Hand-over after the visit to the spraying contractors' group

They want a battery quadcopter that sprays field crops and orchards with plant-protection liquid. Tractors rut their wet fields, and knapsack crews are hard to find. They would take 20,000 a year.

**Work**
- Carries 20 L (20 kg) of liquid.
- Hovers fully loaded for 0.12 h on one pack.
- Sprays up to 12 L/min in total. The pilot must be able to change droplet size in flight without changing the flow.
- Shows the liquid remaining during the job.
- Senses obstacles ahead and behind, follows the crop's height, and keeps its heading beside steel sheds.

**Size and handling**
- Flies from a clear area of 3.1 x 3.1 m, measured over the turning rotors.
- Packs down to 1.1 x 0.85 x 0.85 m for a pickup bed.
- At most 40 kg with the pack and an empty tank, so that two people can lift it.
- One person readies it, changes the pack and takes the tank out for rinsing, all without tools.
- Filler opening at least 110 mm clear.

**Must fit**
- The group's own packs: 52.2 V, 15.5 Ah, 6.6 kg, body 256 x 100 x 232 mm. A guide tongue runs down each narrow side, 274 mm over both and 293 mm over the lugs at their upper ends. Blade contacts point down at the front.

**Conditions**
- 0 to 45 °C, spray mist, dust, and a hose-down at IPX6 every evening.
- Stands fully loaded on a 15° slope with the rotors stopped.
- The full tank stays in when a jolt throws it upward at 3 g.

The layout, materials, processes and suppliers are ours to choose.

**Design reasoning**

## What the load and the pack dictate

I budget 32 kg dry, so take-off is 52 kg and each rotor carries 52 × 9.81 / 4 = 128 N. For gusts and climbing I design for 300 N per rotor, 2.35 times hover.

The pack holds 52.2 × 15.5 = 809 Wh. Hover for 0.12 h therefore leaves at most 6.7 kW.

## Choices that set the layout

| Choice | Taken | Rejected, and why |
|---|---|---|
| Rotor diameter | 1,270 mm, 5.9 kW in total | 1,000 mm: hover power rises by a factor of 1.27 to about 7.5 kW, or 900 Wh in 0.12 h. The pack has 809. |
| | | 1,500 mm: the rear arms grow by about 170 mm and the folded length reaches about 1.12 m. |
| Folding | Front arms rearward and high, rear arms forward and low | All at one height: the stowed tubes lie in the same space beside the body. |
| Heaviest load | Tank in the middle, pack ahead of it | Tank 200 mm aft: trim shifts by 39 N·m as it empties. Here the liquid sits about 15 mm from the rotors' centre, 3 N·m. |
| Droplets | Spinning discs | Pressure nozzles: flow and droplet size change together. |
| Pump seal | Magnetic coupling through a closed can | Shaft seal: a rubbing seal in abrasive chemicals. |

The front hinges stand at 494 mm and the rear ones at 363 mm, and both lean. Stowed, the front motors lie about 620 mm high and the rear ones about 280 mm. Front and rear blade tips pass 50 mm apart (1,320 − 1,270).

## Rotor and motor, without a gearbox

| | Needed | Given |
|---|---|---|
| Hover | 6.6 N·m at 1,700 rpm | 9 N·m continuous |
| Peak | 16 N·m at 2,600 rpm = 4.4 kW | 16 N·m, 4.6 kW; no torque to spare, to be tested |

A 59 rpm/V outer-rotor motor drives the hub directly. Two 6902 bearings, 31 mm between centres, carry the shaft. A hardened washer under the lower one takes the thrust.

The blades are solid and fold on steel sleeves. The sleeves set the gap between the two plates, so the pivot bolts can be tight while the blades still turn.

## Arms that fold but must not fold in flight

At 300 N the rear arm loads its hinge with 300 × 0.697 = 209 N·m. The bronze bushes are 46 mm apart, so each sees about 4.5 kN. The carbon tube, 45 mm with a 2 mm wall, has a section modulus of 2,780 mm³. Where it leaves its socket it carries 300 × 579 / 2,780 = 62 MPa.

The front rotors are rolled 18° against their hinges, so thrust tries to fold those arms: 300 × sin 18° × 0.596 = 55 N·m. Rotor torque can add 16. The latch rod acts 52 mm from the pivot and takes 71 / 0.052 = 1.4 kN. Its line lies 1.8 mm past the lever's pivot, so this load shuts the lever. A sprung hook is a second catch, and a magnetic switch reports each lever shut.

## A frame of short straight pieces

Two cross beams and two rails join four cast hinge seats. The front beam sees 300 × 594 mm = 178 N·m, about 20 MPa at its bolt holes. Dowel sleeves carry the shear at the rail joints and keep the hollow rail from crushing.

The skids stand about 423 mm apart. With the centre of mass taken at 500 mm, the aircraft tips at atan(211 / 500) = 23°.

## A tank that is weighed and still held down

The tank rests on four load cells and nothing else. On each rail a sprung plunger reaches into a strike on the tank without touching it, so the cells weigh freely.

Full, with its pumps, the tank is about 22.7 kg, and 3 g makes 668 N. The tank rocks about the rear cells, so each pin takes 668 × (366 − 295) / (366 − 308) / 2 = 409 N. A 10 mm pin loaded 15 mm out bends at 63 MPa, against a yield of about 190 for 303 stainless. The pull lies 47 mm inward of the latch's two screws and the foot's edge 11 mm outward, so each screw takes 409 × 58 / 11 / 2 = 1.1 kN.

## From pump to droplet

Each side moves 6 L/min, which is 2.6 m/s in a 7 mm hose. The discs hang under the rear motors, in the downwash. At 12,000 rpm a 66 mm disc needs 0.1 kg/s × 0.033² × 1,257 = 0.14 N·m. Its motor gives 0.15 continuously.

## Pieces and processes at 20,000 a year

| Pieces | Material | Process, and what it asks |
|---|---|---|
| Cross beams; rails | 6061-T6; 6063-T6 | Extruded and sawn; straight holes only |
| Hinge seats, arm roots, levers, motor bases and bells, heat sinks, box cover | A380 | Die-cast; draft, with pivot and bearing bores machined afterwards |
| Skids, braces | 6061-T6 tube | Bent in one plane, or sawn |
| Blades, deck, box lid, motor seats, guides, clips | PA6-GF30 | Injection moulded; draft, rounded inside corners |
| Motor guards, feet | PA6 | Injection moulded; unfilled, for knocks |
| Nose covers; radomes | PC-ABS; ASA | Injection moulded |
| Tank | HDPE | Blow moulded; outlet thread and strikes are welded on, as the wall is thin |
| Volutes, tee; pump cans; impellers | PP; PP-GF30; PPS-GF40 | Injection moulded; ports tapped, impeller bore reamed |
| Spray discs and cones | PBT-GF30 | Injection moulded, then welded together |
| Hub and clamp plates | 6061-T6 | Stamped flat |
| Motor shafts; pump spindles | 420; 316 stainless | Cold headed |
| Lead seals; gaskets | TPE; foam and FKM | Moulded; die-cut |

Bought: arm tubes, motor stators and magnets, bearings, disc and pump motors, load cells, plungers, valves, flow meter, radars, cameras, antennas, radio, pack strap and battery socket.

## Leads and hoses across a hinge

The power path is sized for 4 × 88 + 13 = 365 A for seconds. Arm leads and spray hose run inside the tubes. Two loose turns there can pay out 45 mm, and folding takes 31. The three nose boards sit in a gasketed box with a membrane vent.

## Building and servicing

1. Frame, load cells and battery socket.
2. Skids, braces, rear radar and lamps.
3. Arms, complete with motors and controllers, then their latches.
4. Deck, boards, box and nose covers.
5. Tank with pumps and meter, lowered in with both plungers drawn back.
6. Blades, then the pack; its strap, looped into the guides beforehand, is closed over it.

To remove the tank, pull two knobs, part three sealed plugs and release the push-in hoses. The motor controller opens with its leads still on their terminals.

## Verdict on the brief

| Target | Verdict |
|---|---|
| 20 kg; 20 L | Thrust met: 54.8 × 9.81 / 4 = 134 N a rotor takes 6.9 of the motor's 9 N·m; volume to be checked by filling |
| 0.12 h hover | To be tested: 5.9 kW × 0.12 h = 708 Wh, 88% of the pack, at 52 kg; 95% at the estimated 54.8 kg, and all of it in 45 °C air, so mass must come down |
| 12 L/min; free droplet size | To be tested: the disc needs 0.14 of its motor's 0.15 N·m before friction; delivery and droplets also |
| Liquid remaining | Four load cells weigh the tank; accuracy in flight to be tested |
| Obstacles, crop height, heading | Front and rear radar, ground sensor and two satellite antennas; to be tested |
| 3.1 x 3.1 m open | Met: about 2.75 x 2.6 m |
| 1.1 x 0.85 x 0.85 m packed | Met: about 0.95 x 0.75 x 0.75 m |
| 40 kg | Met: 32 kg budget, about 34.8 kg estimated |
| No tools, one person | Met by levers, catch, strap and knobs |
| 110 mm filler | Met: about 128 mm |
| Customer's pack | Nominal sizes fit: 258 mm between the guides for the body's 256, 294 for the lugs' 293; tolerances to be worked out. The group must say whether the pack gives 122 A in hover and 365 A for seconds |
| 15° slope | Met: 23° |
| 3 g on the tank | Pins met by calculation, 63 of about 190 MPa at 409 N each; the strikes' welds, the tank wall and the latch screws' hold in the rail to be tested |
| IPX6, spray mist, dust; 0 to 45 °C | To be tested |

Weak spots still open:
- **Mass.** At 34.8 kg, hover takes about 6.4 kW, and 0.12 h uses 95% of the pack. Air at 45 °C is thinner and takes about 5% more power, which leaves nothing. The dry mass must come down, by an amount to be worked out. The flight board must also land the aircraft by itself before the pack runs flat; the charge to keep for this is to be measured and may cost hover time.
- **Hinge seats.** Missed: at 1.3 × 209 = 272 N·m I estimate 154 MPa against a yield of 160, which leaves only 4%. The castings must be thickened where the stress peaks, by an amount to be worked out, which adds mass. Then they need a load test. The worst screw takes 8 kN. The M6 screws into the beams are stainless class 80, good for 20.1 × 600 = 12 kN; class 70 would stop at 9.
- **Moist blades.** They should hold their pitch to 3,200 rpm. An unloaded motor reaches 3,080 at 52.2 V, and a freshly charged pack stands higher and could take it past that limit. The motor controllers therefore cap the speed at the 2,600 rpm of peak thrust, which also keeps each rotor near the 300 N that the arms are designed for.
- **Antenna posts.** The front tips pass them at about 20 mm. The posts are only 256 mm apart, which limits heading accuracy, and there is no compass behind them. The heading error and the tips' movement in gusts must be worked out; if either is too large, the posts must move.
- **Tank plungers.** One left drawn back would leave the tank loose on that side. A switch in each latch closes only with its pin fully out. The flight board starts the motors only with both closed and weight on all four load cells, as a tank lowered onto the pins stands clear of the rear ones. To be tested.
- **Pack catch.** One tongue holds the pack, and a hard upward jolt tends to bend it open. A hand-closed strap over the pack backs it up, one more move at each change. At the tank's 3 g the pack pulls with 6.6 × 9.81 × 3 = 194 N, 97 N on each side. From the pack's edge the strap falls only 12 mm in 30.5, so its tension reaches 97 × 30.5 / 12 = 247 N. The strap in the model is good for 250, which leaves only 1%; strap and buckle must be good for 500. To be tested.

The model that follows doesn't have the lower mass, the thicker hinge seats or the stronger pack strap yet. We will not release it for flight until it has all three, the seats have passed their load test, and the plunger switches, speed cap and automatic landing work.

design.py (build123d, millimetres) builds the pieces and their assembly, and ends with product, the parts list, where each made piece names the folder of its shop programs. Its other words: bodies: what moves as one, the first standing still; joins: how the copies of a body hold; joints: a tree, each at 0 in the pose drawn; stops: copies that meet at the end of a range; loops: pins that close a linkage; springs: their two ends; cables: drawn only; order: each copy with the way it comes from, and how far; show: about six seconds of the product at work; limbs: a latch, tab or flap that bends as part of its piece; carries: the load of its use; yearly: how many are made in a year; spec: the ratings, loads, sizes and flows of such a product; drives: what moves each axis; tools: tool points with their payload; balances: it walks, flies, swims or balances. Part 1 of 5:

FILE: design.py
"""Crop-spraying quadcopter of the 20 L class: four folding arms, two spinning-disc atomizers."""
from collections import defaultdict, namedtuple
from contextlib import contextmanager
from functools import cache
from math import acos, atan2, cos, degrees, hypot, radians, sin, sqrt, tan

from build123d import *


DRAFT = 1.0
FINE_DRAFT = 0.6                      # on faces that guide or seat
SHUT_OFF = 4                          # the lean of faces where the halves of a mould meet
COVE = 1.1                            # half a wall, in a moulding's inside corners
NYLON, DIE_CAST, BLEND = "PA6-GF30", "aluminium A380", "PC-ABS"

# Arms. Each has its own frame: x along the tube, y to the side that it folds to, z on the pivot.
Arm = namedtuple("Arm", "pivot lean heading length roll fold turned")
ARMS = {"front": Arm((207, -390, 494), 12.5, -27.5, 596, 18, 110, 0),
        "rear": Arm((207, 185, 363), 7, 42.5, 697, -4, 127, 180)}
TUBE_D, TUBE_WALL, TUBE_OFFSET, TUBE_PAST = 45, 2, -14, 28
STOP_X, BULKHEAD, SOCKET_END, SOCKET_D = 34, 4, 118, 53
HEEL_R, HEEL_HALF, HEEL_WALL, HEEL_SIDE, EAR_HALF = 16, 26.3, 6.6, -41, 34
FORK_HALF, CHEEK, CHEEK_DISH = 27.4, 6, [(-10, -16, 4), (30, -14, 4), (15, -45, 4)]
# Two webs tie the cheeks together, beside the beam's screws that take most of the arm's moment; their waists let harness and hose by
FORK_END, FORK_WEB_T, FORK_WEB_H, FORK_WAIST, FORK_WEB_DRAFT, FORK_WEB_COVE = 26, 5.5, 20, (7, 4), 2, 0.8  # waist: high, half long
PIVOT_SLEEVE_D, PIVOT_BORE, BUSH_D, BUSH_W, BUSH_FLANGE = 12, 8.5, 14, 6, 20
ROOT_BOLT_X, KEEPER_AT = 88, (110, -47.2)
SENSOR_AT, SENSOR_D, SENSOR_LENGTH = (99, -54.4), 5, 20  # its face, 2 mm from the shut lever's magnet
# The rod pushes on the lever 1.8 mm past centre, so that the arm's load shuts the lever onto the tip of the lug. The hook is a second catch.
LEVER_AT, LUG_AT, LEVER_ANGLE, LEVER_LENGTH, LEVER_KNEE = (19, -51), (36, -53.5), -1, 117, (68, -3.5)
TOGGLE_GIVE = 0.1  # degrees that the arm springs against its stop at dead centre
LEVER_WEB, LEVER_GAP, LEVER_WALL, LEVER_STEP, LEVER_BUSH = -13.5, 8.5, 3, 60, (7, 6.03, 4, (11, 0.5))
PIN_D, PIN_LENGTH, EYE_GAP, ROD_EYE, TURNBUCKLE = 5, 14, 3.3, (12, 6, 20), (8, 24)  # eye: across, wide, long (DIN 444)
HOOK_AT, HOOK_W, HOOK_OPEN, HOOK_SPRING_X, HOOK_TAIL = (95, -4.5), 6, 17.4, 8.5, -2  # open, its tail meets the end of the lever's web
HOOK_SPRING = {"wire": 0.4, "outer": 4, "active_coils": 5, "free_length": 9, "fitted_length": HOOK_AT[1] + HOOK_TAIL - LEVER_WEB}
LEVER = Pos(*LEVER_AT, 0) * Rot(0, 0, LEVER_ANGLE)
KNEE_AT = tuple((LEVER * Pos(*LEVER_KNEE, 0)).position)[:2]
ROD_LENGTH = hypot(KNEE_AT[0] - LUG_AT[0], KNEE_AT[1] - LUG_AT[1])
LEVER_PAD, LUG_IN_LEVER = 3, Plane(LEVER).to_local_coords(Vector(LUG_AT))
LUG_R = LUG_IN_LEVER.Y - LEVER_WEB - LEVER_PAD

# Motor, above the tube's axis
SEAT_SIZE, SEAT_TOP, SEAT_BOLT, GUARD_SCREW_Y, KEY_D = (53.4, 72.4), 27, (20, 29.5), 31, 5
LIMITER = (9, 6.2, 2 * SEAT_TOP - 0.1)  # carries each motor bolt's pull through the two plastic seats
BASE_D, BASE_TOP, BASE_BOSS_TOP, TOWER_D, TOWER_TOP = 84, 31, 39, 37.95, 72
STATOR_BORE, STATOR_PIN, STATOR_PIN_R, STATOR_PIN_LOW = 38, (4, 0, 16), 26, 34  # glued on the tower; the pin takes its torque
SHAFT_D, SHAFT_HEAD, BEARING_D, BEARING_SEAT, BEARING_W, BEARING_LOW, BEARING_STEP = 15, (22, 3), 28, 27.985, 7, 34, 25.5
STATOR_D, STATOR_H, STATOR_Z, STATOR_SLOTS, MAGNET_RING_D, MAGNETS = 100, 28, 44, 36, 112, 42
BELL_D, BELL_LOW, BELL_ROOF, BELL_TOP, HUB_TOP, HUB_BOLT_R, HUB_BORE = 118, 42, 77, 80, 97, 16, 14.97
HUB_BOLT_ANGLE = 65                   # from the line of the blades' pivots, so that the blades swing far
FAN_D, FAN_TOP, FAN_RIM, FAN_VANES, FAN_SCREW_R, FAN_SEAT = 154, 88, 83, 24, 47, 84
FAN_STEP = [(44, FAN_TOP), (53, 84.6)]  # from its raised middle down to its brim
GUARD_PROFILE = [(44, -38), (55, -24), (63, 2), (64, 41)]
GUARD_WALL = 2.4

# Rotor: 128 N and 6.6 N m at 1,700 rpm in loaded hover, 300 N and 16 N m at 2,600 rpm. The loose foam holders for stowed blades are left off
ROTOR_D, BLADE_PIVOT, PLATE_T, PLATE_R, EYE_R, EYE_T, BLADE_SLEEVE_D, BLADE_WASHER, WAVE_GAP = 1270, 37.5, 4, 18, 18, 6.6, 16, 1, 1.2
WAVE_T, WAVE_FREE = 0.4, 1.7          # the strip and the free height of the wave spring on each blade
PRESS_NUT_D, PRESS_NUT_SHANK, EYE_FLAT = 11, 3, 17.4
BLADE_LENGTH = ROTOR_D / 2 - BLADE_PIVOT
BLADE_SLEEVE_H = EYE_T + 2 * BLADE_WASHER + WAVE_GAP
# Station, chord, pitch angle, thickness, camber, rise. Stiff enough in twist to keep its pitch to 3,900 rpm, or 3,200 when moist
BLADE_ROWS = [(5, 34, 0, 6.4, 0, 0), (30, 36, 3, 6.4, 0.4, 0), (62, 43, 12, 6.3, 1.4, 0), (112, 60, 19, 6.2, 2.6, 1), (175, 66, 17, 6.2, 3, 3),
              (280, 59, 13, 6.2, 2.6, 8), (400, 49, 10, 5.8, 2, 15), (510, 39, 8, 4.4, 1.4, 23), (570, 33, 7, 3.2, 1.1, 28), (BLADE_LENGTH, 22, 7, 2, 0.6, 30)]
BLADE_SWING = (110, 118)              # until its trailing or its leading edge meets a hub screw

# Motor controller: x along the tube, z away from it
ESC_FROM_MOTOR, ESC_SIZE, ESC_BOLT, ESC_FLOOR, ESC_BOARD_Z, ESC_FIN_TOP, ESC_FINS, ESC_FIN_PITCH = 160, (152, 76), (45, 29), 24, 38, 57, 20, 6
ESC_BOARD, BOARD_T, PAD_T, PAD_SET, LENS_X, LENS_SIZE = (140, 66), 1.6, 2.5, 2, -63, (12, 52)  # the thermal pad: as bought, as squeezed
LEAD_HOLE, LEAD_X, PHASE_X, PHASE_PITCH, PHASE_NOTCH, TERMINAL_W, TERMINAL_H = 22, -22, 54, 8, (28, 9), 10, 6
SLIT = 0.3                            # lets a seal over finished leads; its seat presses it shut
SUPPLY_PADS, PHASE_PADS = [(LEAD_X + i * 6.5, 0) for i in (1, -1)], [(PHASE_X, j * 15) for j in (1, 0, -1)]
ESC_ROOF, PHASE_Z = ESC_BOARD_Z + BOARD_T + PAD_SET, ESC_BOARD_Z - TERMINAL_H
SADDLE_EAR, FOAM_T, FOAM_SET, FOAM_W = -7, 2, 1.4, 3  # the case's gasket: as cut, as squeezed, wide
SIGNAL_PLUG, TRAY_RIM = (LEAD_X, 7), ESC_BOARD_Z - FOAM_SET

# Atomizer, below the rear motors
STALK_D, STALK_END, STALK_BOLT_Z, CRANK = 31, -107, -98, -44
# height, from, to, half width
POD_ROWS = [(-87, -20, 20, 19), (-100, -36, 21, 20.5), (-114, -55, 19, 21.5), (-127, -65, -2, 22),
            (-143, -66.5, -18, 22.5), (-156, -66.5, -21, 22.5), (-165, -66.5, -21.5, 22.5), (-174, -66.5, -21.5, 22.5)]
POD_WALL, POD_BOLTS, POD_SEATS = 2.2, [(0, STALK_BOLT_Z), (-34, -118)], (17.5, 4)
SPINNER_D, SPINNER_TOP, SPINNER_FACE, SPINNER_BOLT_R, SPINNER_SHAFT = 36, -134, -177, 14, 6
RING_D, RING_TOP, FEED_Z, DISC_D, DISC_Z, DISC_VANES, VANE_H = 51, -168, -184, 66, -212, 24, 3

# Frame
INNER_X, SIDE_T = 150, 5
BEAM_SIZE, BEAM_WALL, BEAM_PORT, RIVET_NUT = (36, 50), 2, (11, 18), (7, 5, 12)
RAIL_SIZE, RAIL_WALL, RAIL_FLANGE, RAIL_WEB_Y = (56, 24), 2, 4.5, 12.5
RAIL_START, RAIL_SLOPE, RAIL_LENGTH = (-326, 445), -11, 484
RAIL_BOLT_Y, RAIL_BOLTS = 19, {"front": (16, 56), "guide": (36,), "rear": (RAIL_LENGTH - 54, RAIL_LENGTH - 14)}
RAIL_DOWEL = (8, 6.2, RAIL_SIZE[1] + SIDE_T - 0.1)  # round each bolt of a seat: it takes the shear and keeps the rail from crushing
SIDE_OUTLINE = {"front": [(-470, 513, 4), (-372, 535, 4), (-330, 479, 10), (-252, 461, 6), (-263, 402, 6), (-352, 418, 10),
                          (-366, 378, 5), (-408, 387, 5), (-400, 440, 10), (-458, 441, 4), (-470, 476, 10)],
                "rear": [(87, 396, 6), (158, 396, 10), (264, 408, 4), (264, 335, 4), (230, 312, 10),
                         (251, 266, 5), (215, 243, 5), (166, 313, 10), (76, 337, 6)]}
CABLE_HOLE_D, CABLE_HOLES = 26, {"front": [(-425, 486), (-343, 447)], "rear": []}
LEAD_D, SIGNAL_D, SPRAY_LEAD_D, PHASE_D, PACK_LEAD_D, THIN_D = 5.5, 3.5, 4.5, 5, 9, 3
# The comb under the front beam grips the leads that leave the nose: place and diameter of each on one side
COMB_SIZE, COMB_Y, COMB_SCREWS, COMB_GRIP = (168, 20, 8), -4, (-76, 0, 76), 0.3
COMB_WAYS = {"tank": (20, SIGNAL_D), "pump": (26.5, SPRAY_LEAD_D), "sensor": (33, SIGNAL_D),
             **{f"loom {k}": (39 + 5 * k, THIN_D) for k in range(3)}, "lamp": (55, SIGNAL_D)}
LOOM_AT, RADAR_LEAD_AT, TIES_AT = (-30.6, 15), (-35.2, 18.4), (120, 280)
CELL_AT, CELL_GAP, CELL_SCREW, RIDGE_R = (222, 366), 32, 26, 16
# On each rail a sprung plunger reaches into a strike on the tank. They touch only if the tank lifts, so that the cells weigh freely
LATCH_AT, LATCH_SCREW, LATCH_FOOT, LATCH_W, LATCH_NOSE, LATCH_PLAY = 308, 19, 22, 16, 32, 1.5  # the nose ends so far inside the rail's middle
PLUNGER_D, PLUNGER_STEM, PLUNGER_STROKE, PLUNGER_GUIDE, PLUNGER_KNOB = 10, 6, 16, 18, (21, 15)
VALVE_AT, HOSE_PORT, HOSE_PORT_D = 200, 320, 23
BATTERY_SIZE, BATTERY_Y, BATTERY_LOW = (256, 100, 232), -290, 348
GUIDE_W, GUIDE_TOP, GUIDE_DEPTH, GUIDE_WALL = 68, 556, 21, 3
TONGUE_TOP, CATCH_X, CATCH_W, CATCH_ROOT, CATCH_BARB = 546, 12, 20, 500, 3.5
# The pack's strap: its width and thickness, how far it lies ahead of the pack's middle, and the two slots in each guide that it is looped through
STRAP, STRAP_AHEAD, STRAP_SLOTS = (16, 1.5), 20.5, (479.5, 488.5)
CLIP_Y, CLIP_W, CLIP_R, CLIP_LIP, CLIP_BASE, BUMPER = 126, 24, 25, 14, 4.13, (10, 3.5)
CLIP_X, CLIP_BOLTS = {"front": INNER_X, "rear": INNER_X + SIDE_T + RAIL_SIZE[1]}, {"front": (5.5, (11, -11)), "rear": (6.6, (3,))}
SOCKET_TOP, SOCKET_BOLT_X, SOCKET_FLOAT = 512, 52, 1.5  # the socket floats on rubber and stays so far under the pack

# Landing gear: the skid's corners lie in its own plane, which leans inward
SKID_D, SKID_WALL, SKID_BEND, SKID_X, SKID_LEAN, FOOT_WALL = 22, 1.5, 55, 213, 5.7, 4
SKID_CORNERS = [(-374, 447), (-470, 15), (-333, 15), (-260, 70), (150, 70), (222, 15), (394, 15), (193, 313.6)]
FEET_Y, FOOT_LENGTH, CAP_LENGTH, CAP_BOLTS, SHELL_SEAT, SHELL_GAP = (-377, 267), 36, 58, (14, 44), 15, 0.3
BRACE_D, BRACE_WALL, BRACE_DOWN, TEE_ANGLE, TEE_BOLT, TEE_WALL, BRACE_END = 16, 1.5, {"front": 174, "rear": 177}, 84.8, 30, 3, 14
LAMP_DOWN, LAMP_SCREW, GROUND_SCREW = 118, (CAP_BOLTS[1] - CAP_BOLTS[0]) / 2, 18

# Nose. A facet is three of its points on the +x side; its twin on the -x side goes with it.
NOSE_WALL, NOSE_EDGE, NOSE_SPLIT, SEAM = 2.2, 4, 536, 0.3
NOSE_BODY = [((101, -520, 552), (112, -391, 590), (176, -405, 580)), ((0, -360, 595), (150, -360, 588), (0, -400, 595)),
             ((62, -536, 536), (149, -508, 536), (149, -505, 552)), ((62, -536, 536), (149, -508, 536), (146, -486, 470)),
             ((149, -508, 536), (183, -440, 536), (172, -436, 566)), ((149, -508, 536), (183, -440, 536), (168, -440, 470)),
             ((183, -440, 536), (178, -360, 536), (168, -360, 580)), ((0, -358, 536), (150, -358, 536), (0, -361, 595)),
             ((0, -537.5, 514), (50, -537.5, 514), (0, -537.5, 560)),
             ((0, -540, 514), (50, -540, 514), (0, -520, 458)), ((0, -420, 456), (150, -420, 462), (0, -520, 459))]
NOSE_RIDGE = [((0, -360, 599), (70, -360, 598), (0, -490, 599)), ((0, -490, 599), (70, -490, 598), (0, -536, 568)),
              ((72, -425, 598), (100, -391, 586), (94, -522, 550)), ((0, -359.5, 536), (70, -359.5, 536), (0, -362.5, 599)),
              ((62, -535, 536), (149, -507, 536), (149, -504, 552)),
              ((0, -529, 540), (70, -529, 540), (0, -528, 600)), ((0, -400, 540), (70, -400, 540), (0, -500, 540))]
NOSE_BEAK = [((0, -540, 565), (62, -540, 565), (0, -564, 514)), ((0, -564, 514), (35, -564, 514), (0, -530, 458)),
             ((62, -540, 565), (35, -564, 514), (78, -524, 524)), ((35, -564, 514), (43, -530, 458), (72, -522, 490)),
             ((0, -420, 456.3), (150, -420, 462.3), (0, -520, 459.3)),
             ((0, -540, 565), (62, -540, 565), (0, -500, 572)), ((0, -492, 460), (50, -492, 460), (0, -493, 560)),
             ((71, -425, 598), (99, -391, 586), (93, -522, 550))]
NOSE_WING = [((198, -462, 536), (160, -488, 536), (166, -466, 552)), ((198, -462, 536), (202, -438, 536), (166, -466, 552)),
             ((202, -438, 536), (180, -418, 536), (170, -436, 554)),
             ((149, -400, 536), (149, -500, 536), (150, -450, 560)), ((0, 0, 526), (200, 0, 526), (0, -400, 526))]
NOSE_STAND = [((0, -430, 602), (60, -430, 602), (0, -520, 602)), ((0, -533, 570), (60, -533, 570), (0, -531, 602)),
              ((0, -520, 602), (60, -520, 602), (0, -532, 595)),
              ((68, -533, 570), (68, -500, 570), (66, -500, 602)), ((66, -500, 602), (46, -440, 602), (72, -500, 570)),
              ((46, -440, 602), (18, -422, 602), (50, -436, 580)),
              ((0, -422, 602), (18, -422, 602), (0, -417, 580)), ((0, -400, 556), (70, -400, 556), (0, -500, 556))]
NOSE_CHIN = [((0, -502, 458), (50, -502, 458), (0, -499, 400)), ((54, -500, 458), (54, -440, 458), (47, -500, 400)),
             ((0, -436, 458), (50, -436, 458), (0, -444, 400)),
             ((0, -500, 398), (50, -500, 398), (0, -440, 398)), ((0, -500, 472), (50, -500, 472), (0, -440, 472))]
NOSE_NOTCH = [((0, -375, 536), (50, -375, 536), (0, -378, 600)), ((60, -375, 536), (60, -340, 536), (66, -375, 600)),
              ((0, -340, 536), (50, -340, 536), (0, -340, 600)), ((0, 0, 526), (50, 0, 526), (0, -400, 526)), ((0, 0, 620), (50, 0, 620), (0, -400, 620))]
FRONT_SEAM = [((62, -537.5, 568), (138, -502, 548), (138, -486, 470)), ((0, -537.5, 568), (62, -537.5, 568), (0, -510, 456)),
              ((62, -529, 536), (149, -501, 536), (146, -479, 470))]
# On the beak's flanks the covers meet square, so that none runs out to a feather edge: the front cover's corner, from where to where it reaches back,
# and the lower corners of top panel and hood
FRONT_CORNER, CORNER_Y, PANEL_LIP, HOOD_LIP = [(74, 540), (74, 551.5), (70.2, 563)], (-538, -524), (63, 562), (90, -515, 551)
FRONT_HALF, PANEL_HALF, PANEL_REAR, BELLY_REAR, BELLY_SIDE = 138, 70, -384, -430, -476
RADAR_AT, RADAR_D, RADAR_BASE, RADAR_H, RADAR_BOLT_R, RADAR_PLUG = (0, -474, 602), 90, 15, 119, 32, 42
PANEL_GATE, GATE_ROOM = 10, 0.5  # the width of the gate in the top panel's rear edge; the hood stands back so far from its vestige
REAR_RADAR_X, REAR_RADAR_DROP = 64, 59
RTK_AT, RTK_CONE, RTK_SIZE = (128, -405, 600), (42, 9), (30, 29)
STEREO_SIZE, STEREO_Z, STEREO_SCREW, STEREO_SEAT = (152, 19, 20), 583, 30, 17
CAMERA_AT, CAMERA_R, CAMERA_SCREW = (0, -484, 417), 15, (30, -460)
# Deck and boards in the nose
DECK_Z, DECK_T, DECK_BOLT_X, DECK_EAR_X = 519, 3, 80, 129
DECK_OUTLINE = [(136, -366, 6), (136, -488.2, 2), (104, -488.2, 2), (62, -516, 6)]
HOOD_WELL, HOOD_BOSS, PANEL_WELL, PANEL_BOSS = (122, -376, 574), (124, -464, 548), (56, -398, 584), (48, -506, 586)
BELLY_WELL, FRONT_WELL = (64, -492, 474), (124, -488, 506)
POWER_BOARD, POWER_AT, POWER_HOLE = (176, 66), (0, -448, 513), (62, 27)
# Sockets on each half of the power board
SOCKETS = {"battery": (11, 9), "front arm": (80, 16), "rear arm": (80, -16),
           "front signal": (60, 14), "rear signal": (60, -14), "atomizer": (60, 0), "pump": (26.5, 9),
           "side loom": (47.5, 26), "lamp": (49, 11), "sensor": (33, 26), "tank": (20, 27)}
ARM_TERMINALS = {"front": (24.5, 10.5), "rear": (-10.5, -24.5)}  # plus and minus across the board: M5 screw terminals for the leads' ring lugs
SMALL_BOARD, SMALL_HOLE, FLIGHT_AT, SPRAY_AT, RADIO_AT = (84, 60), (37, 25), (-62, -448, 529), (62, -448, 529), (0, -502, 522)
FLIGHT_PLUGS = {"front radar": (25, -23), "stereo bar": (7, -23), "radio": (-11, -23)}
# The looms up through the deck: each one's plug on the power board's back, and on the board that it goes to
FLIGHT_LINKS, SPRAY_LINKS = [((-6, -15), (35, -10)), ((0, 3), (35, 10))], [((6, -16), (-35, -10)), ((0, 21), (-35, 10))]
ELEMENT_Y, ELEMENT_PINS, ELEMENT_PITCH, ELEMENT_HOLE = 7, 5, 2.54, 1.5  # the press-fit blocks that take the pack's leads
DAMPER = (7.5, 4.3, 3.1, BOARD_T, 2)  # under and over each corner of the flight board: across, hole, bore, wall, flange
# The deck's walls, a lid above and a cover below shut the boards in against spray and wash water
BOX_SIZE, BOX_WALL, BOX_LOW, BOX_RIM, LID_TOP, LID_HOLE, LID_LUG, COVER_T = (232, 74), 2.4, 488, 528, 553, 14, 3.5, 2.5
LID_SCREWS, COVER_SCREWS, LID_VENT, ARM_SEAL_Z = [(104, -406.5), (77, -489.5)], [(120, -416), (90, -489)], (60, -448), 504.5
MAT_SIZE, MAT_Y, PACK_LEAD_Y, CAMERA_LEAD_AT = (132, 37), -435, -430, (12, -507)

# Tank and pumps
TANK_WALL, TANK_EDGE, TANK_BLEND, NECK_D, NECK_Y, NECK_TOP = 3, 14, 4, 134, 52, 664
NECK_STARTS, NECK_LEAD, NECK_THREAD_Z, NECK_THREAD_H, NECK_THREAD_ARC, LUG_ARC, CAP_PLAY, CAP_LOW = 4, 16, 658, 2.8, 56, 24, 0.6, 649
TANK_BODY = [((0, -140, 629), (0, 60, 629), (155, 0, 625)), ((0, -142, 629), (0, -168, 576), (160, -164, 576)),
             ((0, -168, 576), (0, -181, 505), (160, -177, 505)),
             ((0, -181, 505), (0, -152, 468), (160, -148, 468)),
             ((0, 62, 629), (0, 168, 528), (160, 163, 528)), ((0, 168, 528), (0, 179, 478), (160, 175, 478)),
             ((0, 179, 478), (0, 126, 420), (160, 121, 420)), ((153, 0, 626), (153, 50, 626), (180, 0, 594)), ((180, 0, 594), (180, 50, 594), (187, 0, 530)),
             ((187, 0, 530), (187, 50, 530), (185, 0, 440)), ((162, -168, 576), (162, -181, 505), (187, -140, 576)),
             ((162, 168, 528), (162, 179, 478), (187, 135, 528)), ((146, -142, 626), (160, -164, 576), (183, -118, 580))]
TANK_TROUGH = [((0, -40, 624), (50, -40, 624), (0, -140, 623)), ((52, -40, 624), (52, -140, 624), (66, -40, 630)), ((0, -40, 624), (50, -40, 624), (0, -24, 630)),
               ((0, -220, 620), (50, -220, 620), (0, -220, 660)), ((0, -22, 620), (50, -22, 620), (0, -22, 660)), ((0, 0, 670), (50, 0, 670), (0, -100, 670))]
TANK_SUMP = [((0, -173, 520), (0, -156, 266), (100, -153, 266)), ((0, -156, 266), (0, -90, 266), (100, -120, 269)), ((0, -92, 266), (0, 4, 296), (100, 4, 299)),
             ((0, 4, 296), (0, 112, 440), (100, 108, 440)), ((104, 0, 266), (104, -100, 266), (116, 0, 470)), ((0, 0, 532), (0, -100, 532), (100, 0, 532)),
             ((0, 100, 440), (0, 100, 520), (100, 97, 440))]
OUTLET_AT, OUTLET_D, PORT_D, PORT_BORE, PORT_THREAD, TEE_LONG, TEE_SHORT = (0, -122, 246), 34, 32, 24, 10, 24, 20
SPUD_H = 12
G34, NIPPLE_HEX, NIPPLE_THREAD, NIPPLE_BORE = 26.44, (32, 5), 11, 18  # every port is G3/4
NIPPLE_FREE = 2                       # a turn of thread between a nipple's hexagon and its back nut, which locks tee or pump at any angle
GASKET_T, GASKET_SET = 2, 1.7         # as cut, and as squeezed
METER_Z, METER_PLATE, METER_SCREW, FLOAT_AT = 372, (46, 70, 3), 27, (-70, 312)
STRIKE_PAD, STRIKE_TOP, STRIKE_WALL, STRIKE_BORE, STRIKE_H = (44, 56), 15, 3.5, 18, 17  # the pad ends so far above the bore's axis
STRIKE_PILOT = (17, 2.5)  # radius and height of the dome in each strike's bore
VOLUTE_D, VOLUTE_BORE, VOLUTE_Z, VOLUTE_MID, VOLUTE_END, PUMP_BOLT_R = 54, 48, 17, 23, 32, 30
CAN_D, CAN_WALL, CAN_END, IMPELLER_D, IMPELLER_VANES, SPINDLE_D, HOSE_D = 26, 1.5, 56, 40, 6, 4, 10
BARB_D, TAIL_D, TAIL_BORE, TAIL_LENGTH, VANE_GAP = 10, 8, 5.6, 14, 0.7  # hose tails for a 7 x 10 hose


# ---------------------------------------------------------------- features

Bore = namedtuple("Bore", "at along d depth tap ream", defaults=(0, False))
X, Y, Z = Vector(1, 0, 0), Vector(0, 1, 0), Vector(0, 0, 1)
TAP_DRILL = {3: 2.5, 4: 3.3, 5: 4.2, 6: 5.0, 8: 6.8, G34: 24.5}
PITCH = {3: 0.5, 4: 0.7, 5: 0.8, 6: 1.0, 8: 1.25, G34: 1.814}
RUN_OUT = {size: min(3 * pitch, 3.75) for size, pitch in PITCH.items()}
CUT, KEEP = Mode.SUBTRACT, Mode.INTERSECT


def outline(corners):
    """A face through corners (x, y), or (x, y, radius) where they are rounded."""
    clockwise = sum(a[0] * b[1] - a[1] * b[0] for a, b in zip(corners, [*corners[1:], corners[0]])) < 0
    face = Face(Wire.make_polygon([c[:2] for c in (corners[::-1] if clockwise else corners)]))
    for c in corners:
        if len(c) == 3:
            face = face.fillet_2d(c[2], [face.vertices().sort_by_distance((c[0], c[1], 0))[0]])
    return face


def oblong(w, h, r=0, at=(0, 0)):
    return outline([(at[0] + i * w / 2, at[1] + j * h / 2, *([r] if r else [])) for i, j in ((1, 1), (-1, 1), (-1, -1), (1, -1))])


def disc(d, at=(0, 0)):
    return Face(Wire.make_circle(d / 2, Plane((*at, 0))))


def both_sides(corners):
    return [*corners, *((-c[0], *c[1:]) for c in reversed(corners))]


def quad(x, y):
    return [(i * x, j * y) for i in (1, -1) for j in (1, -1)]


def ring_of(count, radius, start=45):
    return [(radius * cos(radians(start + k * 360 / count)), radius * sin(radians(start + k * 360 / count))) for k in range(count)]


def hexagon(flats):
    return outline(ring_of(6, flats / 2 / cos(radians(30)), 0))


def level(z):
    return Plane.XY.offset(z)


def draw(plane, face, depth, draft=DRAFT, mode=Mode.ADD):
    """Extrudes the face off the plane, narrowing by the draft; a negative depth goes the other way."""
    body = extrude(face, amount=abs(depth), taper=draft, mode=Mode.PRIVATE).solid()
    body = plane * (body if depth > 0 else body.mirror(Plane.XY))
    if mode != Mode.PRIVATE:
        add(body, mode=mode)
    return body


def turn(profile, mode=Mode.ADD, on=Location()):
    """Revolves a profile of (radius, height) corners about z."""
    return revolve(on * (Plane.XZ * outline(profile)), Axis.Z.located(on), mode=mode)


def peg(at, along, d, length, draft=0):
    plane = Plane(at, z_dir=along)
    return Solid.make_cone(d / 2, d / 2 - length * tan(radians(draft)), length, plane) if draft else Solid.make_cylinder(d / 2, length, plane)


def block(low, high):
    return Solid.make_box(*(Vector(high) - Vector(low)), Plane(low))


def drill(bores):
    """Drilled, reamed and tapped holes. A thread is drawn plain and ends its run-out short of the drill."""
    for b in bores:
        at, way = Vector(b.at), Vector(b.along).normalized()
        add([peg(at, way, b.d, b.depth), Solid.make_cone(b.d / 2, 0, 0.3 * b.d, Plane(at + way * b.depth, z_dir=way))], mode=CUT)
        if b.tap:
            add(peg(at, way, b.tap, b.depth - RUN_OUT[b.tap]), mode=CUT)


def tapped(at, along, size, length):
    return Bore(at, along, TAP_DRILL[size], length + RUN_OUT[size], size)


def cove(where, radius=COVE, bend=45):
    """Rounds those inside corners of the piece, as it stands so far, that `where` picks and that turn by more than `bend`."""
    normals = defaultdict(list)
    for face in faces():
        for edge in filter(where, face.edges()):
            normals[edge].append(face.normal_at(edge @ 0.5))
    sharp = {edge for edge, pair in normals.items() if pair[0].get_angle(pair[-1]) > bend}
    fillet([edge for edge in edges() if edge in sharp and edge.is_interior], radius)


def lies_at(*heights):
    return lambda edge: any(all(abs((edge @ k).Z - z) < 0.01 for k in (0, 0.3, 0.6)) for z in heights)


def faceted(facets, inside, inset=0, twins=True):
    """The convex body that the facets close round a point inside it."""
    body, inside = block((-400, -700, 100), (400, 400, 800)), Vector(inside)
    for corners in facets:
        a, b, c = map(Vector, corners)
        out = (b - a).cross(c - a).normalized()
        out *= 1 if out.dot(a - inside) > 0 else -1
        for side in (1, -1) if twins and abs(out.X) > 1e-6 else (1,):
            point = a - out * inset
            body = body.split(Plane((side * point.X, point.Y, point.Z), z_dir=(side * out.X, out.Y, out.Z)), Keep.BOTTOM)
    return body


def rounded(facets, inside, radius, inset=0):
    """The same with all its edges rounded."""
    return faceted(facets, inside, radius).offset_3d([], radius - inset, kind=Kind.ARC)


def spot(frame, *point):
    """Where a point of that frame lies."""
    return (frame * Pos(*point)).position


def way(frame, direction):
    return spot(frame, *direction) - frame.position


def toward(at, axis):
    return Location(Plane(at, z_dir=axis))


def opposite(part, plane=Plane.YZ):
    with BuildPart() as twin:
        add(mirror(part, plane, mode=Mode.PRIVATE))
    return twin.part


# ---------------------------------------------------------------- frames of the +x side

def fork_frame(end):
    return Pos(ARMS[end].pivot) * Rot(ARMS[end].lean, 0, 0)


def arm_frame(end):
    return fork_frame(end) * Rot(0, 0, ARMS[end].heading) * Rot(ARMS[end].turned, 0, 0)


def motor_turn(end):
    """The motor's frame within the arm's: it is rolled about the tube."""
    arm = ARMS[end]
    return Pos(arm.length, TUBE_OFFSET, 0) * Rot(arm.turned + (arm.roll if arm.turned else -arm.roll), 0, 0)


RAIL = Location(Plane((INNER_X + SIDE_T + RAIL_SIZE[1] / 2, *RAIL_START), x_dir=(0, cos(radians(RAIL_SLOPE)), sin(radians(RAIL_SLOPE))), z_dir=X))
SKID = Location(Plane((SKID_X, 0, 0), x_dir=Y, z_dir=(cos(radians(SKID_LEAN)), 0, sin(radians(SKID_LEAN)))))
GUIDE = Location(Plane((INNER_X, BATTERY_Y, 0), x_dir=-Y, z_dir=-X))


def leg_frame(end, down=0):
    """Within the skid's frame: x runs down the leg, z points outward."""
    top, low = (Vector(SKID_CORNERS[k]) for k in ((0, 1) if end == "front" else (-1, -2)))
    return Location(Plane(top, x_dir=low - top, z_dir=Z)) * Pos(down, 0, 0)


def brace_frame(end):
    """At the +x leg: x runs down the leg, y inward along the brace."""
    leg = SKID * leg_frame(end, BRACE_DOWN[end])
    return Location(Plane(leg.position, x_dir=way(leg, X), z_dir=way(leg, X).cross(-X)))


def folded_tube_x(end, along):
    """The inner flank of the stowed tube, so far from the pivot along the frame."""
    slant = radians(90 - (ARMS[end].fold - abs(ARMS[end].heading)))
    return ARMS[end].pivot[0] + along * tan(slant) + (-TUBE_OFFSET - TUBE_D / 2) / cos(slant)


def clip_frame(end):
    fork = fork_frame(end)
    return Location(Plane(spot(fork, CLIP_X[end] - ARMS[end].pivot[0], CLIP_Y if end == "front" else -CLIP_Y, 0), x_dir=X, z_dir=way(fork, -Y)))


def clip_bolts(end):
    return [spot(clip_frame(end), 0, y, 0) for y in CLIP_BOLTS[end][1]]


# ---------------------------------------------------------------- nose

@cache
def nose_form(inset=0):
    """The nose as one solid; with an inset, the room inside its covers."""
    wing = faceted(NOSE_WING, (160, -445, 540), inset, twins=False) & block((0, -600, NOSE_SPLIT), (300, -300, 700))
    with BuildPart() as nose:
        for facets, inside in ((NOSE_BODY, (0, -440, 530)), (NOSE_RIDGE, (0, -440, 570)), (NOSE_BEAK, (0, -520, 510)),
                               (NOSE_STAND, (0, -480, 585)), (NOSE_CHIN, (0, -470, 430))):
            add(rounded(facets, inside, NOSE_EDGE, inset))
        add([wing, wing.mirror(Plane.YZ)])
        for side in (1, -1):
            add(peg((side * RTK_AT[0], RTK_AT[1], RTK_AT[2] - inset), -Z, RTK_CONE[0] - 2 * inset, 36, -RTK_CONE[1]))
        add(rounded(NOSE_NOTCH, (0, -360, 570), NOSE_EDGE, -inset), mode=CUT)
    return nose.part


def behind_seam(more=0):
    """All that lies behind the front cover's seam."""
    corners, (start, stop) = outline(both_sides([(x + more, z + more) for x, z in FRONT_CORNER])), CORNER_Y
    return faceted(FRONT_SEAM, (0, -400, 500), more) - draw(Plane.XZ.offset(-start), corners, start - stop - more, SHUT_OFF, Mode.PRIVATE)


@cache
def front_zone(more=0):
    """What belongs to the front cover."""
    x, z = (size + more for size in PANEL_LIP)
    front = outline(both_sides([(FRONT_HALF + more, 456), (FRONT_HALF + more, z), (x, z), (x, 569)]))
    return Solid.extrude(Plane.XZ.offset(470) * front, -Y * 130) - behind_seam(more)


def panel_zone(more=0):
    return block((-PANEL_HALF - more, -600, 545), (PANEL_HALF + more, PANEL_REAR + more, 700))


def well(at, up, d=9, depth=40):
    """The recess that takes a screw's head."""
    return peg(at, up, d, depth, -DRAFT)


def nose_wells(at, way_out):
    """For each side: the foot of a screw well and the way it opens."""
    return [(Vector(side * at[0], *at[1:]), way_out) for side in (1, -1)]


def sink_wells(wells, depth=40):
    for at, out in wells:
        add(peg(at, out, 9 + 2 * NOSE_WALL - 1, depth, -DRAFT) & nose_form(NOSE_WALL / 2))
        add([well(at + out * NOSE_WALL, out, depth=depth), peg(at, out, 4, NOSE_WALL)], mode=CUT)


def hang_bosses(at):
    for foot, _ in nose_wells(at, Z):
        add(peg(foot, Z, 7, 24, -FINE_DRAFT) & nose_form(NOSE_WALL / 2))
        add(peg(foot, Z, 2.9, 24, FINE_DRAFT) & nose_form(NOSE_WALL + 0.1), mode=CUT)


def make_hood():
    with BuildPart() as hood:
        add(nose_form())
        add(nose_form(NOSE_WALL), mode=CUT)
        split(bisect_by=level(NOSE_SPLIT), keep=Keep.TOP)
        add([front_zone(SEAM), panel_zone(SEAM), block((-HOOD_LIP[0], -600, NOSE_SPLIT), HOOD_LIP)], mode=CUT)
        sink_wells(nose_wells(HOOD_WELL, Z))
        hang_bosses(HOOD_BOSS)
        cove(lambda edge: edge.length > 20 and not lies_at(HOOD_WELL[2] + NOSE_WALL)(edge))  # all but the seats of the screws' heads
        cove(lambda edge: abs((edge @ 0.5).X) > INNER_X, bend=30)  # round the wings
        draw(level(RADAR_AT[2]), oblong(PANEL_GATE + 2, 2 * (SEAM + GATE_ROOM), 0, (0, PANEL_REAR)), -8, 0, CUT)
        add([peg((side * RTK_AT[0], *RTK_AT[1:]), -Z, 12.5, 5) for side in (1, -1)], mode=CUT)
    return hood.part


STEREO = Location(Plane((0, -533 + 2 * (STEREO_Z - 570) / 32, STEREO_Z), x_dir=X, z_dir=(0, -32, 2)))
PANEL_BORES = [Bore(spot(STEREO, x, 0, 0), way(STEREO, -Z), d, 11) for x, d in ((STEREO_SCREW, 2.3), (-STEREO_SCREW, 2.3), (0, 8))]


def make_top_panel(blank=False):
    with BuildPart() as panel:
        add(nose_form())
        add(nose_form(NOSE_WALL), mode=CUT)
        add(panel_zone(), mode=KEEP)
        add(front_zone(SEAM), mode=CUT)
        sink_wells(nose_wells(PANEL_WELL, Z))
        hang_bosses(PANEL_BOSS)
        cove(lambda edge: edge.is_closed and edge.length > 20 and not lies_at(PANEL_WELL[2] + NOSE_WALL)(edge))
        for side in (1, -1):  # ribs behind the stereo bar's screws
            add(draw(level(RADAR_AT[2]), oblong(6.2, 12, 0, (side * STEREO_SCREW, -528)), -24, FINE_DRAFT, Mode.PRIVATE) & nose_form(NOSE_WALL / 2))
        add(peg(RADAR_AT, -Z, RADAR_PLUG + 1, 5), mode=CUT)
        add([peg(Vector(RADAR_AT) + Vector(x, y), -Z, 4.5, 5) for x, y in ring_of(3, RADAR_BOLT_R, 90)], mode=CUT)
        drill([] if blank else PANEL_BORES)
    return panel.part


def front_vents():
    """A slit down each flank of the beak."""
    slit = [(63, 556), (68, 551), (45, 517), (41, 520)]
    return [Solid.extrude(Plane.XZ.offset(570) * outline([(side * x, z) for x, z in slit]), Y * 42) for side in (1, -1)]


def make_front_cover():
    with BuildPart() as cover:
        add(nose_form())
        add(nose_form(NOSE_WALL), mode=CUT)
        add(front_zone(), mode=KEEP)
        sink_wells(nose_wells(FRONT_WELL, -Y))
        cove(lambda edge: edge.length > 30)
        add(front_vents(), mode=CUT)
    return cover.part


def camera_slot():
    return Solid.extrude_taper(level(390) * oblong(42, 50, 4, (0, CAMERA_AT[1] - 6)), Z * 46, DRAFT)


def make_belly():
    with BuildPart() as belly:
        add(nose_form())
        add(nose_form(NOSE_WALL), mode=CUT)
        add(block((-200, -600, 380), (200, BELLY_REAR, NOSE_SPLIT - SEAM)), mode=KEEP)
        add([block((x, BELLY_SIDE, 380), (x + 60, -400, 600)) for x in (INNER_X - 1, -INNER_X - 59)], mode=CUT)
        add([front_zone(SEAM), camera_slot()], mode=CUT)
        sink_wells(nose_wells(BELLY_WELL, -Z), 24)
        cove(lambda edge: edge.length > 30)
        add([peg((side * CAMERA_SCREW[0], CAMERA_SCREW[1], 396), Z, 3.4, 6) for side in (1, -1)], mode=CUT)
    return belly.part


BEAM_FRONT, ARM_SEALS = ARMS["front"].pivot[1] - BEAM_SIZE[0] / 2, {end: POWER_AT[1] + SOCKETS[end + " arm"][1] for end in ARMS}
DECK_BORES = [bore for side in (1, -1) for bore in (
    Bore((side * FRONT_WELL[0], FRONT_WELL[1] - 1, FRONT_WELL[2]), Y, 2.8, 13), Bore((side * DECK_EAR_X, BEAM_FRONT + 1, ARMS["front"].pivot[2]), -Y, 5.5, 6),
    *(Bore((side * (BOX_SIZE[0] / 2 + 1), y, ARM_SEAL_Z), -X * side, LEAD_HOLE, 5) for y in ARM_SEALS.values()))]
LID_LOW, COVER_TOP = BOX_RIM + FOAM_SET, BOX_LOW - FOAM_SET
DECK_WINDOW = (24, 58, 4, (0, -446))


def box_plan(less=0):
    return oblong(BOX_SIZE[0] - 2 * less, BOX_SIZE[1] - 2 * less, 6 - less, POWER_AT[:2])


def mirrored_pairs(points):
    return [(side * x, y) for x, y in points for side in (1, -1)]

def make_deck(blank=False):
    """Carries the boards and the covers; its walls stiffen it, and it is bolted to the top and the front of the beam."""
    top = DECK_Z + DECK_T
    with BuildPart() as deck:
        draw(level(DECK_Z), outline(both_sides(DECK_OUTLINE)), DECK_T)
        for root, edge in ((DECK_Z, BOX_LOW), (top, BOX_RIM)):
            draw(level(root), box_plan(), edge - root, FINE_DRAFT)
            draw(level(edge), box_plan(BOX_WALL + 0.3), root - edge, FINE_DRAFT, CUT)
        cove(lies_at(DECK_Z, top))
        for x, y in mirrored_pairs(LID_SCREWS):
            add(peg((x, y, LID_LOW), -Z, 7.4, LID_LOW - top, -DRAFT))
            draw(level(top), oblong(6.4, 5.5, 0, (x, y + (2.75 if y < POWER_AT[1] else -2.75))), BOX_RIM - top, FINE_DRAFT)
            add(peg((x, y, LID_LOW), -Z, 2.9, LID_LOW - DECK_Z, FINE_DRAFT), mode=CUT)
        add(peg((*CAMERA_LEAD_AT, DECK_Z), Z, 10, DECK_T, -DRAFT), mode=CUT)
        for side in (1, -1):
            draw(level(DECK_Z), oblong(14, 3.6, 0, (side * (DECK_EAR_X - 0.5), BEAM_FRONT - 1.8)), BOX_LOW - DECK_Z, FINE_DRAFT)
            (x, y), (u, v) = COVER_SCREWS  # webs tie their bosses to the walls and the ear
            for web in (oblong(6.6, 5.5, 0, (side * u, v + 2.75)), oblong(9.6, 8, 0, (side * (x - 1.6), y + 0.8))):
                draw(level(DECK_Z), web, BOX_LOW - DECK_Z, FINE_DRAFT)
            draw(level(top), oblong(2.4, 44, 0, (side * 92, -391)), BOX_RIM - top - 1)
            for (x, y, z), hole, roof in ((HOOD_WELL, 2.8, 8), (PANEL_WELL, 2.8, 8), (HOOD_BOSS, 4, 3), (PANEL_BOSS, 4, 3)):
                add(peg((side * x, y, z), -Z, 2 * hole + 4, z - top, -DRAFT))
                add([peg((side * x, y, z - roof), -Z, 2 * hole - 0.4, z - DECK_Z, -DRAFT), peg((side * x, y, z), -Z, hole, roof)], mode=CUT)
            x, y, z = BELLY_WELL
            add(peg((side * x, y, z), Z, 10, DECK_Z - z, -DRAFT))
            add([peg((side * x, y, z + 8), Z, 5.6, top - z - 8, -DRAFT), peg((side * x, y, z), Z, 2.8, 8)], mode=CUT)
            for behind in (1.86, 7.5):  # the front cover's screw runs through two tabs
                draw(level(DECK_Z + 1), oblong(11, 4, 0, (side * FRONT_WELL[0], FRONT_WELL[1] + behind)), FRONT_WELL[2] - DECK_Z - 6, FINE_DRAFT)
            add(peg((side * DECK_BOLT_X, ARMS["front"].pivot[1], DECK_Z), Z, 5.5, DECK_T), mode=CUT)
            add(peg((side * 30, RADIO_AT[1] + 6, DECK_Z), -Z, 6.2, 4, DRAFT))
            add(peg((side * 30, RADIO_AT[1] + 6, top), -Z, 2.3, DECK_T + 4), mode=CUT)
        for x, y in mirrored_pairs(COVER_SCREWS):
            add(peg((x, y, COVER_TOP), Z, 7.4, DECK_Z - COVER_TOP, -FINE_DRAFT))
            add([peg((x, y, COVER_TOP + 12), Z, 4, top - COVER_TOP - 12, -DRAFT), peg((x, y, COVER_TOP), Z, 2.9, 12, FINE_DRAFT)], mode=CUT)
        for at, holes, root in ((POWER_AT, POWER_HOLE, DECK_Z), (tuple(Vector(FLIGHT_AT) - Z * DAMPER[4]), SMALL_HOLE, top), (SPRAY_AT, SMALL_HOLE, top)):
            for x, y in quad(*holes):
                tip, back = Vector(at) + Vector(x, y), Z * (1 if root > at[2] else -1)
                add(peg(tip, back, 6, abs(root - at[2]), -DRAFT))
                add(peg(tip, back, 2.3, abs(root - at[2]) + DECK_T), mode=CUT)
        beside_wall = (BELLY_WELL[0], HOOD_BOSS[0])  # these posts leave no room for a cove
        cove(lambda edge: edge.is_closed and lies_at(DECK_Z, top)(edge) and round(abs(edge.arc_center.X)) not in beside_wall)
        draw(level(DECK_Z), oblong(*DECK_WINDOW), DECK_T, 0, CUT)
        drill([] if blank else DECK_BORES)
    return deck.part


LID_HOLES = [*((FLIGHT_AT[0] + x, FLIGHT_AT[1] + y) for x, y in FLIGHT_PLUGS.values()), LID_VENT]


def make_box_lid():
    with BuildPart() as lid:
        draw(level(LID_LOW), box_plan(), LID_TOP - LID_LOW)
        fillet(lid.faces().sort_by(Axis.Z)[-1].edges(), 3)
        for x, y in mirrored_pairs(LID_SCREWS):
            add(peg((x, y, LID_LOW), Z, 9, LID_LUG, DRAFT))
            draw(level(LID_LOW), oblong(8.8, 6.5, 0, (x, y + (3.25 if y < POWER_AT[1] else -3.25))), LID_LUG)
            add(peg((x, y, LID_LOW), Z, 3.9, LID_LUG, -DRAFT), mode=CUT)
        draw(level(LID_LOW), box_plan(BOX_WALL), LID_TOP - BOX_WALL - LID_LOW, mode=CUT)
        cove(lies_at(LID_TOP - BOX_WALL))
        add([peg((x, y, LID_TOP), -Z, LID_HOLE, BOX_WALL, DRAFT) for x, y in LID_HOLES], mode=CUT)
    return lid.part


def make_box_cover():
    """Gives off the power board's heat; the leads leave by its window, plugs and all."""
    with BuildPart() as cover:
        draw(level(COVER_TOP), box_plan(), -COVER_T, 2)
        for x, y in mirrored_pairs(COVER_SCREWS):
            add(peg((x, y, COVER_TOP), -Z, 9.6, COVER_T, 2))
            add(peg((x, y, COVER_TOP), -Z, 4, COVER_T, -2), mode=CUT)
        for y in (-480, -472, -464):
            draw(level(COVER_TOP - COVER_T), oblong(BOX_SIZE[0] - 16, 2.2, 0, (0, y)), -5, 3)
        draw(level(COVER_TOP), oblong(*MAT_SIZE, 4, (0, MAT_Y)), -COVER_T, -2, CUT)
    return cover.part


def mat_way(name):
    """Place and diameter of a lead in the mat: under its socket, and in line with its groove of the comb."""
    if name == "battery":
        return (SOCKETS[name][0], PACK_LEAD_Y), PACK_LEAD_D
    x, y = SOCKETS["side loom" if name.startswith("loom") else name]
    x, d = COMB_WAYS.get(name, (x, SPRAY_LEAD_D))
    return (x, POWER_AT[1] + min(y, 26)), d


def make_lead_mat():
    """Pressed into the cover's window from below, round the leads."""
    w, h = MAT_SIZE
    with BuildPart() as mat:
        draw(Plane.XY, oblong(w + 5, h + 5, 6, (0, MAT_Y)), -1.5)
        draw(Plane.XY, oblong(w + 1.4, h + 1, 4.5, (0, MAT_Y)), COVER_T, 3)
        for name in ("battery", "atomizer", *COMB_WAYS):
            (x, y), d = mat_way(name)
            for side in (1,) if name == "tank" else (1, -1):
                lead_way((side * x, y), d, Y * (1 if y > MAT_Y else -1))
    return mat.part


def make_radome():
    r, h = RADAR_D / 2, RADAR_H - RADAR_BASE
    with BuildPart() as radome:
        turn([(r, 0), (r - 1.9, h, 5), (0, h), (0, h - 2), (r - 3.9, h - 2, 3), (r - 2, 0)])
    return radome.part


# ---------------------------------------------------------------- frame and landing gear

def rail_bolts(end):
    return [spot(RAIL, x, j * RAIL_BOLT_Y, 0) for x in RAIL_BOLTS[end] for j in (1, -1)]


def seat_bores(end):
    home = Pos(-Vector(ARMS[end].pivot))
    arm, leg = home * arm_frame(end), home * SKID * leg_frame(end)
    up, on_plate = way(home * fork_frame(end), Z), lambda p: spot(home, INNER_X + SIDE_T + 1, p.Y, p.Z)
    return [Bore(up * 36, -up, PIVOT_SLEEVE_D, 72, 0, True), Bore(spot(arm, *LEVER_AT, 0) + up * 36, -up, 6.1, 72, 0, True),
            *(Bore(on_plate(p), -X, RAIL_DOWEL[0], SIDE_T + 2, 0, True) for p in rail_bolts(end)),
            *(Bore(spot(leg, x, 0, 0), way(leg, -Z), 5.5, 18) for x in CAP_BOLTS)]


def cheek_dish(end):
    """The three-cornered dish in the upper cheek, about the pivot; a slide forms it."""
    home = Pos(-Vector(ARMS[end].pivot))
    top = Plane(home * fork_frame(end)).offset(FORK_HALF + CHEEK + 0.5)
    corners = [(*tuple(top.to_local_coords(spot(home * arm_frame(end), x, y, 0)))[:2], r) for x, y, r in CHEEK_DISH]
    return draw(top, outline(corners), -2.2, 45, Mode.PRIVATE)


def make_hinge_seat(end, blank=False):
    """Side plate, fork and leg cradle in one casting, about the arm's pivot."""
    pivot = Vector(ARMS[end].pivot)
    home = Pos(-pivot)
    plate, fork, leg = Plane(home * Location(Plane.YZ.offset(INNER_X))), Plane(home * fork_frame(end)), home * SKID * leg_frame(end)
    in_fork = lambda u, v, *r: (*tuple(fork.to_local_coords(spot(home * arm_frame(end), u, v, 0)))[:2], *r)
    root, ahead, slope = INNER_X + SIDE_T - pivot.X, 1 if end == "front" else -1, tan(radians(FINE_DRAFT))
    plan = [(root, FORK_END * ahead), (18, 17 * ahead, 16), in_fork(STOP_X, -12), in_fork(STOP_X, -43), in_fork(29, -66, 8), (root, -72 * ahead)]
    middle, down = spot(leg, CAP_LENGTH / 2, 0, 0), way(leg, X)
    foot = Plane((INNER_X - pivot.X, middle.Y, middle.Z), x_dir=(0, down.Y, down.Z), z_dir=X)
    with BuildPart() as cradle:
        draw(foot, oblong(CAP_LENGTH + 6, 31, 3, (-3, 0)), 45)
        split(bisect_by=Plane(leg).offset(-0.5), keep=Keep.BOTTOM)
    with BuildPart() as hollow:
        draw(foot, oblong(CAP_LENGTH - 2, 23, 3, (-3, 0)), 40, 2)
        split(bisect_by=Plane(leg).offset(-SHELL_SEAT), keep=Keep.BOTTOM)
    with BuildPart() as webs:
        span, (low, half) = 2 * FORK_HALF + CHEEK, FORK_WAIST
        draw(Plane((root, 0, 0), x_dir=Y, z_dir=X), oblong(FORK_WEB_T, span), FORK_WEB_H, FORK_WEB_DRAFT)
        draw(Plane((root, 0, 0), x_dir=fork.y_dir, z_dir=X), oblong(2 * FORK_WEB_T, span, 0, (FORK_END * ahead, 0)), FORK_WEB_H, FORK_WEB_DRAFT)
        waist = [(root + FORK_WEB_H, FORK_HALF), (root + low, half), (root + low, -half), (root + FORK_WEB_H, -FORK_HALF), (0, -FORK_HALF), (0, FORK_HALF)]
        extrude(fork.location * (Plane.XZ * outline(waist)), amount=90, both=True, mode=CUT)
    with BuildPart() as cheeks:
        for j in (1, -1):
            section = [(x, j * z) for x, z in ((root, FORK_HALF + root * slope), (40, FORK_HALF + 40 * slope),
                                               (40, FORK_HALF + CHEEK - 40 * slope), (root, FORK_HALF + CHEEK - root * slope))]
            extrude(fork.location * (Plane.XZ * outline(section)), amount=90, both=True)
        add(webs.part)
        extrude(fork * outline(plan), amount=40, both=True, mode=KEEP)
    with BuildPart() as seat:
        draw(plate, outline(SIDE_OUTLINE[end]), SIDE_T, 2)
        add([cheeks.part, cradle.part])
        cove(lambda edge: abs(fork.to_local_coords(edge @ 0.5).Z) < FORK_HALF, FORK_WEB_COVE)
        add([hollow.part, cheek_dish(end), peg(leg.position, down, SKID_D, CAP_LENGTH + 10)], mode=CUT)
        holes = [*((pivot.Y + y, pivot.Z + z, 6.6) for y, z in quad(*BEAM_PORT)), *((*at, CABLE_HOLE_D) for at in CABLE_HOLES[end]),
                 *((p.Y, p.Z, 5.5) for p in rail_bolts("guide") if end == "front")]
        for y, z, d in holes:
            add(peg(plate.from_local_coords((y, z)), X, d, SIDE_T, -2), mode=CUT)
        drill([] if blank else seat_bores(end))
    return seat.part


def make_front_seat_left(blank=False):
    return make_hinge_seat("front", blank)


def make_front_seat_right(blank=False):
    return opposite(make_hinge_seat("front", blank))


def make_rear_seat_left(blank=False):
    return make_hinge_seat("rear", blank)


def make_rear_seat_right(blank=False):
    return opposite(make_hinge_seat("rear", blank))


def beam_section():
    """Outline and voids of the cross beams' extrusion: a box with a screw port in each corner."""
    (w, h), (y, z) = (s / 2 for s in BEAM_SIZE), BEAM_PORT
    quarter = [(w - BEAM_WALL, z - 6), (y - 3, z - 6), (y - 6, z - 3), (y - 6, h - BEAM_WALL)]
    half = [*quarter, *((-a, b) for a, b in reversed(quarter))]
    return [(w, h - 1), (w - 1, h), (1 - w, h), (-w, h - 1), (-w, 1 - h), (1 - w, -h), (w - 1, -h), (w, 1 - h)], [[*half, *((-a, -b) for a, b in half)]]


NUT_BORES = [Bore((side * x, y, z), into, RIVET_NUT[0], BEAM_WALL + 1) for side in (1, -1)
             for x, y, z, into in ((DECK_BOLT_X, 0, BEAM_SIZE[1] / 2, -Z), (DECK_EAR_X, -BEAM_SIZE[0] / 2, 0, Y), (SOCKET_BOLT_X, BEAM_SIZE[0] / 2, 0, -Y))]
NUT_BORES += [Bore((x, 0, -BEAM_SIZE[1] / 2), Z, RIVET_NUT[0], BEAM_WALL + 1) for x in COMB_SCREWS]
BEAM_BORES = [*(tapped((side * INNER_X, y, z), -X * side, 6, 18) for side in (1, -1) for y, z in quad(*BEAM_PORT)), *NUT_BORES]


def extrusion(section, start, length):
    shape, voids = section
    draw(Plane.YZ.offset(start), outline(shape), length, 0)
    for void in voids:
        draw(Plane.YZ.offset(start), outline(void), length, 0, CUT)


def make_cross_beam():
    with BuildPart() as beam:
        extrusion(beam_section(), -INNER_X, 2 * INNER_X)
        drill(BEAM_BORES)
    return beam.part


def rail_section():
    """Three chambers: the bolts cross the outer two, harness and hose lie in the middle one."""
    h, w = (s / 2 for s in RAIL_SIZE)
    chamber = lambda a, b: [(a, RAIL_WALL - w), (b, RAIL_WALL - w), (b, w - RAIL_WALL), (a, w - RAIL_WALL)]
    shape = [(h, w - 1), (h - 1, w), (1 - h, w), (-h, w - 1), (-h, 1 - w), (1 - h, -w), (h - 1, -w), (h, 1 - w)]
    return shape, [chamber(-RAIL_WEB_Y, RAIL_WEB_Y), chamber(RAIL_WEB_Y + RAIL_WALL, h - RAIL_FLANGE), chamber(RAIL_FLANGE - h, -RAIL_WEB_Y - RAIL_WALL)]


RAIL_BORES = [*(Bore((x, j * RAIL_BOLT_Y, RAIL_SIZE[1] / 2), -Z, RAIL_DOWEL[0] if end in ARMS else 5.5, RAIL_SIZE[1] + 1, 0, end in ARMS)
                for end, xs in RAIL_BOLTS.items() for x in xs for j in (1, -1)),
              Bore(Plane(RAIL).to_local_coords(clip_bolts("rear")[0]), -Z, 6.6, RAIL_SIZE[1] + 1),
              *(Bore((x + i * CELL_SCREW, RAIL_SIZE[0] / 2, 0), -Y, 3.3, RAIL_FLANGE + 1) for x in CELL_AT for i in (1, -1)),
              *(Bore((LATCH_AT + i * LATCH_SCREW, RAIL_SIZE[0] / 2, 0), -Y, 3.3, RAIL_FLANGE + 1) for i in (1, -1)),
              *(Bore((VALVE_AT + i * CELL_SCREW, -RAIL_SIZE[0] / 2, 0), Y, 3.3, RAIL_FLANGE + 1) for i in (1, -1)),
              Bore((HOSE_PORT, 0, RAIL_SIZE[1] / 2), -Z, HOSE_PORT_D, RAIL_SIZE[1] + 1)]


def make_rail():
    with BuildPart() as rail:
        extrusion(rail_section(), 0, RAIL_LENGTH)
        drill(RAIL_BORES)
    return rail.part
